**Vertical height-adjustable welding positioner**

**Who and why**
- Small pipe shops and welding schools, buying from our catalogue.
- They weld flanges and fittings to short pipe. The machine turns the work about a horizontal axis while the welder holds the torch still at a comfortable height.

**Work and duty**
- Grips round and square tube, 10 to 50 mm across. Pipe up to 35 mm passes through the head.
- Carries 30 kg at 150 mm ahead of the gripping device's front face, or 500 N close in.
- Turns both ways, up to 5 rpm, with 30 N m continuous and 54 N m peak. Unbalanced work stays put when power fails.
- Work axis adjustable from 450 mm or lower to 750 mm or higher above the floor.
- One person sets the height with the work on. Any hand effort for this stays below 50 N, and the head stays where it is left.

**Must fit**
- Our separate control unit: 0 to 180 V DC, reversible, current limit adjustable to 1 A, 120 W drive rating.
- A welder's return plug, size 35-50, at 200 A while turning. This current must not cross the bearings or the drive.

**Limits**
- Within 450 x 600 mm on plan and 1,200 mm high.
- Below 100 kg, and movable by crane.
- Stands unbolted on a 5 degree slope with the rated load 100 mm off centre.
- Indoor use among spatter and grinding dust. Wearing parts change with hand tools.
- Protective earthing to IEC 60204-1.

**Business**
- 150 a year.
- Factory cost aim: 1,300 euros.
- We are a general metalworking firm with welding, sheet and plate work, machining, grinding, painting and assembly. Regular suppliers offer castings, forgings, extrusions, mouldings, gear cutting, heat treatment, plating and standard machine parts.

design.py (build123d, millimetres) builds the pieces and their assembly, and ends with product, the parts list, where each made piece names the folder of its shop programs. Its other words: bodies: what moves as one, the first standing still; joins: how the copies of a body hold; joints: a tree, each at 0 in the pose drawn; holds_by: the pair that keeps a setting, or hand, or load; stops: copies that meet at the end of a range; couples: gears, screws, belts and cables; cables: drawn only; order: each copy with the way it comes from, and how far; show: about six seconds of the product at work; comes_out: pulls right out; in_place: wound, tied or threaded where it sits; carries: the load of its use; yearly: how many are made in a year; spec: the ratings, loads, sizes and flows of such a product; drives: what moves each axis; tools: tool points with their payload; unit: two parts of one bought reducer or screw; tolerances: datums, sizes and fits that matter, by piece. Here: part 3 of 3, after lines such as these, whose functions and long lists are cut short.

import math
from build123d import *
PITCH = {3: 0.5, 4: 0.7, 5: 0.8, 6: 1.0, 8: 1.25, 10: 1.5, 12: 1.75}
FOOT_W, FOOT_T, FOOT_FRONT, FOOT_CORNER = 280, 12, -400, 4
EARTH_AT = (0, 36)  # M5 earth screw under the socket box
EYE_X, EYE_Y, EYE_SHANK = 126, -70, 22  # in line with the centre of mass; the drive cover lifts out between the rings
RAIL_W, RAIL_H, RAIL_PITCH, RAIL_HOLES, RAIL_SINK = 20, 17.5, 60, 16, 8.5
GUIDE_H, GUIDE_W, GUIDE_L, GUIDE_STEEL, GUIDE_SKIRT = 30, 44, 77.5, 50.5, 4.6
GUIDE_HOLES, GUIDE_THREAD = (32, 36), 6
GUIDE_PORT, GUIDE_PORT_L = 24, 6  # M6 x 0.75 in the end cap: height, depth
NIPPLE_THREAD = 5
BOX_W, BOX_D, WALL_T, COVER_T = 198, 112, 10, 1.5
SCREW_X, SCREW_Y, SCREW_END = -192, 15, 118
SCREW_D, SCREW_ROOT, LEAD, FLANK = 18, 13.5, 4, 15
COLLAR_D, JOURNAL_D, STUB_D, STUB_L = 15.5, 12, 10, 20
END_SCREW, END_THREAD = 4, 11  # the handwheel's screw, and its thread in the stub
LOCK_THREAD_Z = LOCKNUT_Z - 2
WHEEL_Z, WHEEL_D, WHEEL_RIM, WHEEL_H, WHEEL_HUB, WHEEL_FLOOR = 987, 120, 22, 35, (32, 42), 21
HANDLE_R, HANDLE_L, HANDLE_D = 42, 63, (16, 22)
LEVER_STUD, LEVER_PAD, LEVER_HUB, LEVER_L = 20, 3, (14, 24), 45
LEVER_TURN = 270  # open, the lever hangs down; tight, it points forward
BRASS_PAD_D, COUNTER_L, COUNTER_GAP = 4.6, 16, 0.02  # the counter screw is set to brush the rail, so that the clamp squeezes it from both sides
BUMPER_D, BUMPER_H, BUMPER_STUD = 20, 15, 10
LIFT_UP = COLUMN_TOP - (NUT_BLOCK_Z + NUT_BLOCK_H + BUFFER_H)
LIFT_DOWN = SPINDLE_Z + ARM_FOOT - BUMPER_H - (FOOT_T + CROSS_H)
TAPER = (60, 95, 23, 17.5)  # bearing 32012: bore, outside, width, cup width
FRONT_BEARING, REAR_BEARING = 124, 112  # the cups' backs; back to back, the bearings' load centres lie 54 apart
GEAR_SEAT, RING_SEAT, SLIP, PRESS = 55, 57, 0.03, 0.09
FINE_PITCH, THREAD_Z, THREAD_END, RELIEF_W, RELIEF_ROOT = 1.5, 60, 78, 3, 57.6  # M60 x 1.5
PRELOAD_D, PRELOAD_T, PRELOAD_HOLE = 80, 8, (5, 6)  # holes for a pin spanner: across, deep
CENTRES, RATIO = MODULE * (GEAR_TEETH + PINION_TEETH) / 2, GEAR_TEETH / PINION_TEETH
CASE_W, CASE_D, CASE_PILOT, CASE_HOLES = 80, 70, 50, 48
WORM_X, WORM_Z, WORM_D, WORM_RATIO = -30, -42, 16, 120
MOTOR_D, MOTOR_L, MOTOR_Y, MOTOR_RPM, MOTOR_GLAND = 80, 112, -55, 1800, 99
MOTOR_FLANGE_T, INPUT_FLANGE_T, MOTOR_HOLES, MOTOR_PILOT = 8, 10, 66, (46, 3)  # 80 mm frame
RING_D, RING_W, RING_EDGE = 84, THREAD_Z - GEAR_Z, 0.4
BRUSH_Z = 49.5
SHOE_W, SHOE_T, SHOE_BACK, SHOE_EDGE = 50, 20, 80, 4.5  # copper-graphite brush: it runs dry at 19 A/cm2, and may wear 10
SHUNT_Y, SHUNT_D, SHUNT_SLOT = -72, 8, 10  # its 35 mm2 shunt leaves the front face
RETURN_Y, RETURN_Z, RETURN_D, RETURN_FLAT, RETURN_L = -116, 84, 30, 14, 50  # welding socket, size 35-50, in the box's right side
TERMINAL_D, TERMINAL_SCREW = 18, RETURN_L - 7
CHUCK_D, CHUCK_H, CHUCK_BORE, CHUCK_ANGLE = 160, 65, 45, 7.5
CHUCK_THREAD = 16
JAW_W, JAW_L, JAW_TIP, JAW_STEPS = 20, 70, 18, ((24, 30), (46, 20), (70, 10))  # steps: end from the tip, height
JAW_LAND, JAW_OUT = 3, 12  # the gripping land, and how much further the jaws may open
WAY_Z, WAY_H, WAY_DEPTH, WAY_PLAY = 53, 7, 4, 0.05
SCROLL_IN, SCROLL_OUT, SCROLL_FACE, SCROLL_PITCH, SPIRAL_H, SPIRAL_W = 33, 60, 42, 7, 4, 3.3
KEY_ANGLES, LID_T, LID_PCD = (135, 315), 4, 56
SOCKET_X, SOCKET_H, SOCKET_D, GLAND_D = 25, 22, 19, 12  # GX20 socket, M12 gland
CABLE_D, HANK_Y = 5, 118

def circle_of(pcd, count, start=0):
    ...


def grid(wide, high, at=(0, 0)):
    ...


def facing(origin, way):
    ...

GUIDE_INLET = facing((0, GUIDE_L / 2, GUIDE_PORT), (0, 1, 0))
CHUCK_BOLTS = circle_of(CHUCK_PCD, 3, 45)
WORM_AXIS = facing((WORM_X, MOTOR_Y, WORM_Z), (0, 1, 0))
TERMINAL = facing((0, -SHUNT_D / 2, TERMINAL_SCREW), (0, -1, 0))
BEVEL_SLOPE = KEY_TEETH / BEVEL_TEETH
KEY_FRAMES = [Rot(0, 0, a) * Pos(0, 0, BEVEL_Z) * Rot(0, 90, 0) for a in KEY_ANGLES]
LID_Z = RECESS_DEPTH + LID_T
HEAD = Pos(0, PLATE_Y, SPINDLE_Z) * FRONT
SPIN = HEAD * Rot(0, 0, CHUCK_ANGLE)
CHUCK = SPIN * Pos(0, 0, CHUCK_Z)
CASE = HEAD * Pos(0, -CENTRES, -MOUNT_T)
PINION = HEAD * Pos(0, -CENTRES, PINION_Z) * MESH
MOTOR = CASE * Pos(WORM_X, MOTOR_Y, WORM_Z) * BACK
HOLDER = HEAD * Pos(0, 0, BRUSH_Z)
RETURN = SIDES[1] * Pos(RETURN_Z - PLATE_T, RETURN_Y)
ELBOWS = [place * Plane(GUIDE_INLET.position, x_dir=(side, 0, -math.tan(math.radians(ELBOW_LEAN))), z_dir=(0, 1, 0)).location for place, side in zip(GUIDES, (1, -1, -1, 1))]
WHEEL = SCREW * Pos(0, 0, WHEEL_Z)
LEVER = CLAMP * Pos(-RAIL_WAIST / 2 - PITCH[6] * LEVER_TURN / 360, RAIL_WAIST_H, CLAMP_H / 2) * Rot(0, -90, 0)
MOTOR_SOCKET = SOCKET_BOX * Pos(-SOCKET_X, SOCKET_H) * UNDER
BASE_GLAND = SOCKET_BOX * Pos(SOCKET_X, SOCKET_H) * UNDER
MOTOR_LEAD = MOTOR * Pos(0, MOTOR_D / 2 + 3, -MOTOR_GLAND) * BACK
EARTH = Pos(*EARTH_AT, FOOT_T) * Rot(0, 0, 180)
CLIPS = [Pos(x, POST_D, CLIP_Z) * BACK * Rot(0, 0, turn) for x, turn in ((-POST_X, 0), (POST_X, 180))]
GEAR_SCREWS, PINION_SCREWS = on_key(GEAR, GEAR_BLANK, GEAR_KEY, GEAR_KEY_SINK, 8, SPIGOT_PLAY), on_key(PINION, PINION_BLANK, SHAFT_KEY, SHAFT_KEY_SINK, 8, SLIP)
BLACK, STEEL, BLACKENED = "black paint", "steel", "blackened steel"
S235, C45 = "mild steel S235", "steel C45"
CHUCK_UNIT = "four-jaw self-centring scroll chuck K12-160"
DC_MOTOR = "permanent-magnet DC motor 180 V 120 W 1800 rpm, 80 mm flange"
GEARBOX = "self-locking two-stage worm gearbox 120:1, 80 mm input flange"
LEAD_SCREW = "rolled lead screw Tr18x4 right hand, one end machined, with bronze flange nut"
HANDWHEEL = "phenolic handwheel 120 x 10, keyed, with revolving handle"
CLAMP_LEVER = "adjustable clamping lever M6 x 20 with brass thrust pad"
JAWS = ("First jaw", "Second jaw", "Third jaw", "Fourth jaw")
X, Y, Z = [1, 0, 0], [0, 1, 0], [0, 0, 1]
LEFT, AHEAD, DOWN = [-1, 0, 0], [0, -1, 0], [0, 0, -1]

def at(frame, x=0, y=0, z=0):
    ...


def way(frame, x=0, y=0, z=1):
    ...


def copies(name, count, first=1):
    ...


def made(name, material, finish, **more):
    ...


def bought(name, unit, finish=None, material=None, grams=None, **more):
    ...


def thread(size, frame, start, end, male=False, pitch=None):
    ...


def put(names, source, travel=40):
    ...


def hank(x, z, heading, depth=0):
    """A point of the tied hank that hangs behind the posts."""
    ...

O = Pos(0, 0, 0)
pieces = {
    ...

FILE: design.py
    **made("Top tie", S235, BLACK),
    **made("Top plate", S235, BLACK),
    **made("Socket box", "steel DC01", BLACK),
    **made("Socket roof", "steel DC01", BLACK),
    **made("Screw support", C45, BLACKENED),
    **made("Nut block", "aluminium 6061-T6", "black anodised aluminium"),
    **made("Clamp block", C45, BLACKENED),
    **made("Carriage plate", S235, BLACK),
    **made("Stop arm", S235, BLACK),
    **made("Box front", S235, BLACK),
    **made("Box side", S235, BLACK),
    **made("Socket side", S235, BLACK),
    **made("Brush bridge", S235, BLACK),
    **made("Drive cover", "steel DC01", BLACK),
    **made("Hub guard", "steel DC01", BLACK),
    **made("Motor plate", S235, BLACK),
    **made("Bearing housing", "structural steel S355", BLACK),
    **made("Spindle", C45, BLACKENED, threads=[thread(TAPER[0], O, THREAD_Z, THREAD_END, True, FINE_PITCH)]),
    **made("Preload nut", C45, BLACKENED, threads=[thread(TAPER[0], O, 0, PRELOAD_T, False, FINE_PITCH)]),
    **made("Chuck plate", C45, BLACKENED),
    **made("Seal sleeve", C45, STEEL),
    **made("Gear", C45, STEEL),
    **made("Pinion", C45, STEEL),
    **made("Return ring", "copper", "copper"),
    **made("Brush holder", "phenolic laminate", "brown plastic"),
    **made("Brush spring", "stainless steel 304", "stainless steel"),
    **bought("Rail", "profile rail HGR20 x 930", STEEL, "hardened shaft steel", 2060),
    **bought("Rail cap", "rail cap C5", "#1f9468 plastic", "acetal (POM)", 0.2),
    **bought("Guide block", "ball guide block HGH20CA", STEEL, "bearing steel 100Cr6", 300,
             threads=[*[thread(5, Pos(x, y), GUIDE_H, GUIDE_H - GUIDE_THREAD) for x, y in grid(*GUIDE_HOLES)], thread(6, GUIDE_INLET, 0, -GUIDE_PORT_L, False, 0.75)]),
    **bought("Grease elbow", "90 degree elbow M6x0.75 with grease nipple", "brass", "brass C360", 11, threads=[thread(6, O, 0, -NIPPLE_THREAD, True, 0.75)]),
    **bought("Grease nipple", "grease nipple DIN 71412 A M6x1", "zinc steel", "steel", 3, threads=[thread(6, O, 0, -NIPPLE_THREAD, True)]),
    **bought("Lifting eye", "eye bolt GB/T 825 M12", "zinc steel", "steel", 170, threads=[thread(12, O, 0, -EYE_SHANK, True)]),
    **bought("Screw bush", "oiled sintered bronze bush 12 x 16 x 10", "bronze", "sintered bronze", 6),
    **bought("Thrust bearing seat", "thrust ball bearing 51101", STEEL, "bearing steel 100Cr6", 8),
    **bought("Thrust bearing runner", "thrust ball bearing 51101", STEEL, "bearing steel 100Cr6", 14),
    **bought("Lift screw", LEAD_SCREW, STEEL, C45, 1370,
             threads=[thread(JOURNAL_D, Pos(0, 0, -SCREW_END), LOCK_THREAD_Z, WHEEL_Z, True, 1.0), thread(END_SCREW, Pos(0, 0, WHEEL_Z + STUB_L - SCREW_END), 0, -END_THREAD)]),
    **bought("Lift nut", LEAD_SCREW, "bronze", "phosphor bronze", 260),
    **bought("Handwheel", HANDWHEEL, "#2c3030 plastic", "bakelite", 270, threads=[thread(8, Pos(HANDLE_R, 0, WHEEL_H), 0, -14)]),
    **bought("Handle", HANDWHEEL, "#2c3030 plastic", "bakelite", 18),
    **bought("Handle pin", HANDWHEEL, BLACKENED, "steel", 45, threads=[thread(8, O, 0, -12, True)]),
    **bought("Handwheel key", "parallel key DIN 6885 A 3x3x14", STEEL, C45),
    **bought("Pinion key", "parallel key DIN 6885 A 5x5x28", STEEL, C45),
    **bought("Gear key", "parallel key DIN 6885-3 A 8x5x40", STEEL, C45),
    **bought("Handwheel washer", "shaft end washer 4.3 x 16 x 3", "zinc steel", "steel"),
    **bought("Upper buffer", "domed polyurethane buffer 24 x 20, M6 stud", "#d8503c rubber", "TPU", 14, threads=[thread(6, O, 0, -12, True)]),
    **bought("Lower buffer", "polyurethane buffer 20 x 15, M6 stud", "black rubber", "TPU", 10, threads=[thread(6, O, 0, -BUMPER_STUD, True)]),
    **bought("Clamp lever", CLAMP_LEVER, BLACK, "zinc", 38, threads=[thread(6, O, LEVER_PAD, LEVER_PAD + LEVER_STUD, True)]),
    **bought("Lever pad", CLAMP_LEVER, "brass", "brass C360"),
    **bought("Counter screw", "grub screw M6 x 16 with brass pad and locking patch", BLACKENED, "steel", threads=[thread(6, O, LEVER_PAD, LEVER_PAD + COUNTER_L, True)]),
    **bought("Bearing cup", "tapered roller bearing 32012", STEEL, "bearing steel 100Cr6", 155),
    **bought("Bearing cone", "tapered roller bearing 32012", STEEL, "bearing steel 100Cr6", 435),
    **bought("Shaft seal", "radial shaft seal DIN 3760 A 75x100x10 NBR", "black rubber", "rubber NBR", 50),
    **bought("Chuck body", CHUCK_UNIT, "stainless steel", "cast iron", 5000,
             threads=[*[thread(8, Pos(x, y), 0, CHUCK_THREAD) for x, y in CHUCK_BOLTS], *[thread(5, Pos(x, y, LID_Z), 0, 10) for x, y in circle_of(LID_PCD, 4)]]),
    **bought("Scroll", CHUCK_UNIT, STEEL, "alloy steel 42CrMo4", 760),
    **bought("Chuck pinion", CHUCK_UNIT, BLACKENED, "alloy steel 42CrMo4", 90),
    **bought("Pinion pin", CHUCK_UNIT, BLACKENED, C45),
    **bought("Chuck cover", CHUCK_UNIT, STEEL, "cast iron", 410),
    **bought("Chuck cover screw", CHUCK_UNIT, BLACKENED, "steel", threads=[thread(5, O, -2.7, -12, True)]),
    **{name: piece for jaw in JAWS for name, piece in bought(jaw, CHUCK_UNIT, STEEL, "case-hardening steel 16MnCr5", 380).items()},
    **bought("Gearbox", GEARBOX, "grey paint", "aluminium A380", 950,
             threads=[*[thread(6, Pos(x, y), 0, -14) for x, y in grid(CASE_HOLES, CASE_HOLES)],
                      *[thread(5, WORM_AXIS * Pos(x, y), 0, INPUT_FLANGE_T) for x, y in grid(MOTOR_HOLES, MOTOR_HOLES)]]),
    **bought("Gearbox shaft", GEARBOX, STEEL, C45, 430),
    **bought("Worm", GEARBOX, STEEL, "case-hardening steel 16MnCr5", 120),
    **bought("Motor", DC_MOTOR, BLACK, "steel", 1600, threads=[thread(GLAND_D, facing((0, MOTOR_D / 2 + 3, -MOTOR_GLAND), (0, 1, 0)), 0, -13, False, 1.5)]),
    **bought("Armature", DC_MOTOR, "copper", "steel", 800),
    **bought("Return shoe", "copper-graphite brush J164, 50 x 20, 200 A, with sleeved 35 mm2 shunt", "#7a5240 paint", "copper-graphite", 230),
    **bought("Earth lug", "ring terminal 0.75 mm2 M5", "tin", "copper"),
    **bought("Welding socket", "welding panel socket 35-50, 315 A", "black plastic", "bakelite", 110,
             threads=[thread(RETURN_D, O, WALL_T - 2, WALL_T + 10, True, 1.5), thread(6, TERMINAL, 0, (TERMINAL_D - SHUNT_D) / 2)]),
    **bought("Terminal screw", "terminal screw M6x8 of the welding panel socket", "brass", "brass C360", threads=[thread(6, O, 0, -8, True)]),
    **bought("Welding socket nut", "nut M30x1.5 of the welding panel socket", "black plastic", "bakelite", threads=[thread(RETURN_D, O, 0, 7, False, 1.5)]),
    **bought("Motor socket", "keyed panel socket GX20, 3 pins, 250 V 10 A", "nickel", "zinc", 22, threads=[thread(SOCKET_D, O, 0, -10, True, 1.0)]),
    **bought("Motor socket nut", "panel nut M19x1", "nickel", "brass C360", threads=[thread(SOCKET_D, O, 0, 3, False, 1.0)]),
    **bought("Gland", "GLAND M12", "black plastic"),
    **bought("Gland nut", "gland lock nut M12x1.5", "black plastic", "PA6", threads=[thread(GLAND_D, O, 0, 4, False, 1.5)]),
    **bought("Earth washer", "toothed lock washer DIN 6797 A5.3", "zinc steel", "spring steel"),
    **bought("Bonding washer", "toothed lock washer DIN 6797 A8.4", "zinc steel", "spring steel"),
    **bought("Cable clip", "nylon P-clip 5 mm", "black plastic", "PA6"),
    **bought("Cable tie", "nylon cable tie 8 mm", "black plastic", "PA6"),
    **{name: {"bought": size, "finish": finish} for name, size, finish in [
        ("Rail screw", "ISO4762 M5x16", BLACKENED), ("Top screw", "ISO10642 M8x20", BLACKENED), ("Support screw", "ISO10642 M6x20", BLACKENED),
        ("Lock nut", "ISO4035 M12x1", BLACKENED), ("Handwheel screw", "ISO7380 M4x12", "zinc steel"), ("Nut screw", "ISO4762 M5x25", BLACKENED),
        ("Ear screw", "ISO4762 M6x20", BLACKENED), ("Bright block screw", "ISO4762 M5x10", "zinc steel"), ("Block screw", "ISO4762 M5x10", BLACKENED),
        ("Clamp block screw", "ISO4762 M5x20", BLACKENED), ("Stop arm screw", "ISO4762 M6x25", BLACKENED), ("Box dowel", "ISO2338 5x16", STEEL),
        ("Box screw", "ISO4762 M5x16", BLACKENED), ("Cover screw", "ISO7380 M4x8", BLACKENED), ("Housing screw", "ISO4762 M8x20", BLACKENED),
        ("Gear set screw", "ISO4026 M6x8", BLACKENED), ("Spindle dowel", "ISO2338 5x16", STEEL), ("Chuck plate screw", "ISO4762 M6x16", BLACKENED),
        ("Chuck bolt", "ISO4017 M8x25", BLACKENED), ("Motor plate washer", "ISO7089 M6", "zinc steel"), ("Motor plate screw", "ISO4762 M6x20", BLACKENED),
        ("Gearbox screw", "ISO10642 M6x20", BLACKENED), ("Pinion set screw", "ISO4026 M6x8", BLACKENED), ("Holder washer", "ISO7089 M5", "zinc steel"),
        ("Holder screw", "ISO4762 M5x20", BLACKENED), ("Foot screw", "ISO10642 M8x25", BLACKENED), ("Cross plate bolt", "ISO7380 M8x25", "zinc steel"),
        ("Cross plate nut", "ISO4032 M8", "zinc steel"), ("Eye nut", "ISO4032 M12", "zinc steel"), ("Earth screw", "ISO7380 M5x10", "zinc steel"), ("Clip screw", "ISO7380 M3x6", BLACKENED),
        ("Motor screw", "ISO4762 M5x16", BLACKENED), ("Guard screw", "ISO7380 M4x8", BLACKENED)]},
}

CHUCK_PARTS = ["Chuck body-1", "Scroll-1", *copies("Chuck pinion", 2), *copies("Pinion pin", 2), "Chuck cover-1", *copies("Chuck cover screw", 4),
               *[f"{jaw}-1" for jaw in JAWS]]
BOX_SIDES = ["Box side-1", "Socket side-1"]
TURNS, KEY_TURNS = 360 / LEAD, 360 / SCROLL_PITCH / BEVEL_SLOPE  # degrees of the handwheel and of the chuck key for each mm
JAW_TRAVEL = [JAW_LAND / 2 - JAW_TIP, JAW_OUT]

product = {
    "name": "Vertical height-adjustable welding positioner",
    "yearly": 150,
    "pieces": pieces,

    "bodies": {
        "frame": ["Foot plate-1"],
        "crank": ["Lift screw-1", *copies("Thrust bearing runner", 2), *copies("Lock nut", 2), "Handwheel key-1", "Handwheel-1", "Handle pin-1",
                  "Handwheel washer-1", "Handwheel screw-1"],
        "handle": ["Handle-1"],
        "carriage": ["Carriage plate-1", *copies("Guide block", 4), *copies("Bright block screw", 8), *copies("Block screw", 8), "Nut block-1", "Lift nut-1",
                     *copies("Nut screw", 6), "Upper buffer-1", *copies("Ear screw", 4), "Clamp block-1", *copies("Clamp block screw", 2), "Stop arm-1",
                     *copies("Stop arm screw", 2), "Lower buffer-1", "Box front-1", *BOX_SIDES, "Brush bridge-1", *copies("Box dowel", 2),
                     *copies("Box screw", 8), *copies("Drive cover", 2), *copies("Cover screw", 8), "Hub guard-1", *copies("Guard screw", 4), "Bearing housing-1",
                     *copies("Housing screw", 4), "Counter screw-1", *copies("Bearing cup", 2), "Motor plate-1", *copies("Motor plate washer", 4),
                     *copies("Motor plate screw", 4), *copies("Gearbox screw", 4), "Gearbox-1", "Motor-1", *copies("Motor screw", 4), "Gland-1", "Return shoe-1",
                     "Brush holder-1", "Brush spring-1", *copies("Holder washer", 2), *copies("Holder screw", 2), "Welding socket-1", "Welding socket nut-1",
                     "Terminal screw-1", *copies("Shaft seal", 2), "Grease nipple-1", *copies("Grease elbow", 4)],
        "clamp lever": ["Clamp lever-1", "Lever pad-1"],
        "spindle": ["Spindle-1", *copies("Bearing cone", 2), "Seal sleeve-1", *copies("Preload nut", 2), "Return ring-1", "Gear key-1", "Gear-1",
                    *copies("Gear set screw", 2), "Chuck plate-1", "Spindle dowel-1", *copies("Chuck plate screw", 6), *copies("Chuck bolt", 3), "Chuck body-1",
                    *copies("Pinion pin", 2), "Chuck cover-1", *copies("Chuck cover screw", 4)],
        "chuck key": ["Chuck pinion-1"], "second key": ["Chuck pinion-2"], "scroll": ["Scroll-1"], **{jaw.lower(): [f"{jaw}-1"] for jaw in JAWS},
        "pinion": ["Gearbox shaft-1", "Pinion key-1", "Pinion-1", *copies("Pinion set screw", 2)],
        "armature": ["Armature-1", "Worm-1"],
    },
    # Welds: MIG fillets; the rail pads are stitched, and the butt seams of the posts' caps and feet are ground flush. The socket roof is TIG welded all round.
    # Edges are broken before painting. Set screws, the eyes' nuts, and the screws of handwheel, chuck plate, motor and gearbox, go in with thread locker.
    # The rail caps are sold 0.15 over their holes, and drawn as they sit
    "joins": [
        *[[f"Post-{k}", other, "weld"] for k in (1, 2) for other in (f"Post foot-{k}", f"Post cap-{k}", f"Rail pad-{k}", "Cross plate-1", "Top tie-1")],
        *[[side, other, "weld"] for side in BOX_SIDES for other in ("Box front-1", "Brush bridge-1")], ["Socket roof-1", "Socket box-1", "weld"],
        *[[cap, f"Rail-{1 + k // RAIL_HOLES}", "press"] for k, cap in enumerate(copies("Rail cap", 2 * RAIL_HOLES))],
        *[[dowel, side, "press"] for dowel, side in zip(copies("Box dowel", 2), BOX_SIDES)], ["Spindle dowel-1", "Spindle-1", "press"],
        *[[f"{name}-{k}", "Bearing housing-1", "press"] for name in ("Bearing cup", "Shaft seal") for k in (1, 2)],
        ["Bearing cone-1", "Spindle-1", "press"], ["Return ring-1", "Spindle-1", "press"],
        ["Screw bush-1", "Screw support-1", "press"],
    ],
    # The copper ring passes the welding current through its press fit, and stays tight when warm
    "tolerances": {"Spindle": {"features": [{"at": [(RING_SEAT + PRESS) / 2, 0, BRUSH_Z], "size": "js7"}]},
                   "Return ring": {"features": [{"at": [RING_SEAT / 2, 0, RING_W / 2], "size": "H7"}]}},
    "joints": [
        # The screw's 4.5 degree lead angle holds crank and lift by itself, also with the clamp open
        {"name": "crank", "type": "hinge", "on": "frame", "moves": "crank", "at": at(WHEEL), "axis": DOWN, "range": [-LIFT_DOWN * TURNS, LIFT_UP * TURNS],
         "holds_by": ["Lift nut-1", "Lift screw-1"]},
        {"name": "handle", "type": "hinge", "on": "crank", "moves": "handle", "at": at(WHEEL, HANDLE_R, 0, WHEEL_H), "axis": Z},
        {"name": "lift", "type": "slide", "on": "frame", "moves": "carriage", "at": at(HEAD), "axis": Z, "range": [-LIFT_DOWN, LIFT_UP],
         "holds_by": ["Lift nut-1", "Lift screw-1"]},
        # Open, the lever's weight keeps it hanging down, and the pad stands 0.75 off the rail; no stop keeps the lever in
        {"name": "clamp", "type": "screw", "on": "carriage", "moves": "clamp lever", "at": at(LEVER), "axis": LEFT, "pitch": PITCH[6], "range": [-LEVER_TURN, 0],
         "holds_by": ["Clamp lever-1", "Clamp block-1"]},
        {"name": "spindle", "type": "hinge", "on": "carriage", "moves": "spindle", "at": at(HEAD, z=FRONT_BEARING), "axis": AHEAD},
        {"name": "pinion", "type": "hinge", "on": "carriage", "moves": "pinion", "at": at(CASE), "axis": AHEAD},
        {"name": "armature", "type": "hinge", "on": "carriage", "moves": "armature", "at": at(MOTOR), "axis": Z},
        # The range is the chuck's grip of 3 to 60; turned further, the key runs the jaws right out
        {"name": "chuck key", "type": "hinge", "on": "spindle", "moves": "chuck key", "at": at(CHUCK * KEY_FRAMES[0], z=CHUCK_D / 2), "axis": way(CHUCK * KEY_FRAMES[0]),
         "range": [travel * KEY_TURNS for travel in JAW_TRAVEL], "holds_by": ["First jaw-1", "Scroll-1"]},
        {"name": "second key", "type": "hinge", "on": "spindle", "moves": "second key", "at": at(CHUCK * KEY_FRAMES[1], z=CHUCK_D / 2), "axis": way(CHUCK * KEY_FRAMES[1])},
        {"name": "scroll", "type": "hinge", "on": "spindle", "moves": "scroll", "at": at(CHUCK, z=SCROLL_FACE), "axis": AHEAD},
        *[{"name": jaw.lower(), "type": "slide", "on": "spindle", "moves": jaw.lower(), "at": at(CHUCK * Rot(0, 0, 90 * k), JAW_TIP + JAW_L / 2, 0, WAY_Z),
           "axis": way(CHUCK * Rot(0, 0, 90 * k), 1, 0, 0), "range": JAW_TRAVEL, "comes_out": True} for k, jaw in enumerate(JAWS)],
    ],
    "couples": [
        {"follows": "lift", "drive": "crank", "ratio": 1 / TURNS, "between": ["Lift nut-1", "Lift screw-1"]},
        {"follows": "pinion", "drive": "spindle", "ratio": -RATIO, "between": ["Pinion-1", "Gear-1"]},
        {"follows": "armature", "drive": "pinion", "ratio": WORM_RATIO, "between": ["Worm-1", "Gearbox shaft-1"], "unit": True},
        {"follows": "scroll", "drive": "chuck key", "ratio": -BEVEL_SLOPE, "between": ["Scroll-1", "Chuck pinion-1"]},
        {"follows": "second key", "drive": "scroll", "ratio": -1 / BEVEL_SLOPE, "between": ["Chuck pinion-2", "Scroll-1"]},
        *[{"follows": jaw.lower(), "drive": "scroll", "ratio": -SCROLL_PITCH / 360, "between": [f"{jaw}-1", "Scroll-1"]} for jaw in JAWS],
    ],
    "stops": [{"joint": "lift", "at": LIFT_UP, "between": ["Upper buffer-1", "Top plate-1"]},
              {"joint": "lift", "at": -LIFT_DOWN, "between": ["Lower buffer-1", "Cross plate-1"]},
              {"joint": "clamp", "at": -LEVER_TURN, "between": ["Lever pad-1", "Rail-1"]}],
    # The gearbox bears 10 N m for good and 19 at peak, and the spur stage triples that.
    # The motor would give 100 N m at the spindle at its 0.9 A; the limit of 0.49 A keeps it to 54, which is 18 at the gearbox.
    "drives": [{"joint": "spindle", "by": ["Motor-1", "Armature-1"], "rated": 30, "peak": 54, "speed": MOTOR_RPM * 6 / WORM_RATIO / RATIO}],
    "tools": [{"on": "Chuck body-1", "at": at(CHUCK, z=CHUCK_H + 150), "payload_kg": 30}],
    "carries": [{"on": ["Chuck body-1"], "newtons": 500}],
    # Electrics. The control box and its pedal stand apart, on 220 V 50 Hz through a 2 A slow fuse and a mains switch
    #   Armature rail: 0 to 180 V DC from the box's soft-start speed board, through a 0.5 A slow armature fuse and the reversing switch. The board limits
    #   the current to 0.49 A and trips after 5 s at that limit; should it fail, the fuse opens before motor (0.9 A) or cable (3 A) overheats.
    #   The latching stop button drops the relay ahead of that board; the pedal gives the run signal. No brake, encoder, sensor or fan.
    #   Motor: motor socket pins 1 and 2, sleeved, by the 3 x 0.5 mm2 cable. Protective earth: pin 3, to the earth screw and on to the motor's shell;
    #   the column is bonded through its bare feet, the socket box through its toothed washers and bare ears.
    #   Welding return, 200 A: chuck, chuck plate, spindle, copper ring, copper-graphite brush, sleeved 35 mm2 shunt, welding socket. Holder and socket
    #   insulate this way from the frame, so no return current crosses bearings or teeth. The spindle itself is earthed through its bearings:
    #   the welder's return lead belongs in the socket, never on frame or bench.
    # The hank hangs free between the carriage and the first clip, and pays out over the stroke; its loops are fixed to the frame here
    "cables": [
        {"d": CABLE_D, "finish": "black rubber", "through": [
            ["carriage", at(MOTOR_LEAD, z=-13), Y], ["carriage", at(MOTOR_LEAD, z=24), Y], ["carriage", [WORM_X - 2, HANK_Y - 12, 565], DOWN],
            hank(-46, 279, 235, -6), hank(-66, 233, 265, -8), hank(-32, 184, 0, -8), hank(1, 235, 95, -4), hank(-44, 277, 175, 0), hank(-98, 251, 210, 2),
            hank(-122, 215, 270, 2), hank(-96, 187, 55, 6), hank(-48, 281, 50, 6), hank(24, 338, 0, 6), hank(55, 300, 265, 8), hank(24, 272, 170, 10),
            hank(-42, 283, 205, 12), hank(-63, 165, 265, 12), hank(-74, 88, 255, 6), hank(-92, 66, 180, 0),
            ["frame", at(CLIPS[0], 11, 30, 4), Z], ["frame", at(CLIPS[0], 11, -14, 4), Z], hank(-50, 273, 40, 18), hank(8, 297, 350, 18), hank(70, 225, 305, 8),
            ["frame", at(CLIPS[1], 11, 10, 4), DOWN], ["frame", at(CLIPS[1], 11, -40, 4), DOWN], ["frame", [65, HANK_Y - 8, FOOT_T + SOCKET_H - 6], LEFT],
            ["frame", at(BASE_GLAND, z=24), AHEAD], ["frame", at(BASE_GLAND, z=-10), AHEAD], ["frame", [0, 32, FOOT_T + SOCKET_H], LEFT],
            ["frame", at(MOTOR_SOCKET, z=-12), Y]]},
        {"d": 2, "finish": "green plastic", "through": [
            ["frame", at(EARTH, 13, 0, 2), LEFT], ["frame", [-31, EARTH_AT[1], 21], Z], ["frame", at(MOTOR_SOCKET, 0, -4, -14), Y]]},
        {"d": SHUNT_D, "finish": "black plastic", "through": [
            ["carriage", at(HOLDER, 0, SHUNT_Y, 1), AHEAD], ["carriage", at(HOLDER, 0, SHUNT_Y, SHOE_T / 2), AHEAD], ["carriage", at(HEAD, 0, SHUNT_Y - 3 * SHUNT_D, RETURN_Z), DOWN],
            ["carriage", at(HEAD, 3 * SHUNT_D, SHUNT_Y - 6 * SHUNT_D, RETURN_Z), X], ["carriage", at(RETURN, z=RETURN_L), X], ["carriage", at(RETURN, z=RETURN_L - 13), X]]},
    ],
    "order": [
        # The column is welded, milled and painted without its foot
        {"group": "column", "steps": [
            put("Cross plate-1", Z), put(copies("Post", 2), Z, 120), put(copies("Post foot", 2), DOWN), put("Top tie-1", Z, 60), put(copies("Post cap", 2), Z),
            put(copies("Rail pad", 2), AHEAD)]},
        {"group": "stand", "steps": [put("@column", Z), put("Foot plate-1", DOWN), put(copies("Foot screw", 8), DOWN)]},
        put("@stand", Z), put(copies("Rail", 2), AHEAD), put(copies("Rail screw", 2 * RAIL_HOLES), AHEAD), put(copies("Rail cap", 2 * RAIL_HOLES), AHEAD, 20),
        *[{"group": f"block {k + 1}", "steps": [put(f"Guide block-{k + 1}", Z), put(f"Grease elbow-{k + 1}", way(place), 15)]} for k, place in enumerate(ELBOWS)],
        put("@block 2", Z, 330), put("@block 4", Z, 330), put("@block 1", Z, 120), put("@block 3", Z, 120),
        {"group": "housing", "steps": [put("Bearing housing-1", Y), put("Bearing cup-1", AHEAD, 50), put("Bearing cup-2", Y, 50), put("Bearing cone-1", AHEAD, 50),
                                       put("Shaft seal-1", AHEAD, 20)]},
        # The front cone is pressed home with a tube that reaches through the housing
        {"group": "cartridge", "steps": [
            put("Spindle-1", Y), put("Spindle dowel-1", AHEAD), put("Chuck plate-1", AHEAD), put(copies("Chuck plate screw", 6), AHEAD), put(CHUCK_PARTS, AHEAD),
            put(copies("Chuck bolt", 3), Y), put("@housing", Y, 190), put("Bearing cone-2", Y, 140), put("Shaft seal-2", Y, 120), put("Seal sleeve-1", Y, 120),
            put("Preload nut-1", Y, 110), put("Preload nut-2", Y, 100), put("Return ring-1", Y, 90), put("Gear key-1", way(SPIN, 1, 0, 0), 20)]},
        {"group": "gearmotor", "steps": [
            put(["Gearbox-1", "Gearbox shaft-1", "Worm-1"], Y), put(["Motor-1", "Armature-1"], DOWN), put(copies("Motor screw", 4), DOWN), put("Gland-1", Y),
            put("Motor plate-1", AHEAD, 60), put(copies("Gearbox screw", 4), AHEAD),
            put("Pinion key-1", way(PINION, 1, 0, 0), 20), put("Pinion-1", AHEAD),
            *[put(f"Pinion set screw-{k + 1}", way(place), 20) for k, place in enumerate(PINION_SCREWS)]]},
        {"group": "back plate", "steps": [put("Carriage plate-1", Y), put("Stop arm-1", Y), put(copies("Stop arm screw", 2), AHEAD), put("Lower buffer-1", DOWN)]},
        {"group": "brush", "steps": [put("Brush holder-1", Z), put("Brush spring-1", Z, 110), put("Return shoe-1", Z, 50)]},
        {"group": "head", "steps": [
            put("Box front-1", AHEAD), put(BOX_SIDES, Y), put("Brush bridge-1", Y, 70), put(copies("Box dowel", 2), Y), put("Welding socket-1", X, 60),
            put("Welding socket nut-1", LEFT, 50), put("@cartridge", AHEAD, 180), put(copies("Housing screw", 4), Y, 130), put("Grease nipple-1", Z),
            put("Gear-1", Y, 60), *[put(f"Gear set screw-{k + 1}", way(place), 20) for k, place in enumerate(GEAR_SCREWS)], put("@back plate", Y, 70),
            put(copies("Box screw", 8), Y), put("Hub guard-1", Y), put(copies("Guard screw", 4), Y), put("@gearmotor", Y, 50),
            put(copies("Motor plate washer", 4), Y), put(copies("Motor plate screw", 4), Y),
            put("@brush", DOWN, 200), put(copies("Holder washer", 2), DOWN), put(copies("Holder screw", 2), DOWN), put("Terminal screw-1", DOWN, 20)]},
        put("@head", AHEAD, 140), put([*copies("Bright block screw", 8), *copies("Block screw", 8)], AHEAD),
        put("Clamp block-1", AHEAD), put(copies("Clamp block screw", 2), DOWN), put("Counter screw-1", X, 20), put(["Clamp lever-1", "Lever pad-1"], LEFT, 22),
        {"group": "top", "steps": [put("Top plate-1", Z), put("Screw support-1", Z), put(copies("Support screw", 4), DOWN), put("Screw bush-1", DOWN)]},
        {"group": "screw", "steps": [put(["Lift screw-1", "Lift nut-1"], DOWN), put("Nut block-1", Z, 160), put(copies("Nut screw", 6), DOWN), put("Upper buffer-1", Z)]},
        put("@screw", Y, 60), put(copies("Ear screw", 4), AHEAD), put(["Thrust bearing seat-2", "Thrust bearing runner-2"], Z, 80),
        put("@top", Z, 80), put(copies("Top screw", 4), Z), put(copies("Lifting eye", 2), Z), put(copies("Eye nut", 2), DOWN),
        put(["Thrust bearing seat-1", "Thrust bearing runner-1"], Z, 50), put("Lock nut-1", Z), put("Lock nut-2", Z), put("Handwheel key-1", X, 15),
        put(["Handwheel-1", "Handle pin-1", "Handle-1"], Z), put("Handwheel washer-1", Z), put("Handwheel screw-1", Z),
        put("Earth lug-1", Z), put("Earth washer-1", Z), put("Earth screw-1", Z),
        {"group": "socket box", "steps": [put("Socket box-1", Y), put("Socket roof-1", Z), put("Motor socket-1", Y), put("Motor socket nut-1", AHEAD),
                                          put("Gland-2", Y), put("Gland nut-1", AHEAD)]},
        put("@socket box", Z, 110), put(copies("Cross plate bolt", 2), AHEAD), put(copies("Bonding washer", 2), Y),
        put(copies("Cross plate nut", 2), Y), put(copies("Cable clip", 2), Y),
        put(copies("Clip screw", 2), Y), put("Drive cover-1", Z), put("Drive cover-2", DOWN), put(copies("Cover screw", 4), Z),
        put(copies("Cover screw", 4, 5), DOWN), {"put": ["Cable tie-1"], "in_place": "tied"},
    ],
    "show": [{"move": {"crank": -260 * TURNS, "chuck key": 10 * KEY_TURNS}, "seconds": 2.2},
             {"move": {"clamp": -LEVER_TURN, "chuck key": 0}, "seconds": 1.2}, {"move": {"spindle": 360}, "seconds": 3.5, "steady": True}],
    "spec": {"grams": 90000, "volts": 180, "watts": 120,
             "work": [{"drive": "crank", "by": "hand", "out": "lift", "travel": LIFT_DOWN + LIFT_UP, "newtons": 300}],
             "loads": [{"on": "Chuck body-1", "newtons": 300, "way": DOWN, "at": at(CHUCK, z=CHUCK_H + 150)}, {"joint": "spindle", "newton_metres": 54},
                       {"joint": "crank", "newtons": 200}, {"joint": "clamp", "newtons": 100}]},
}
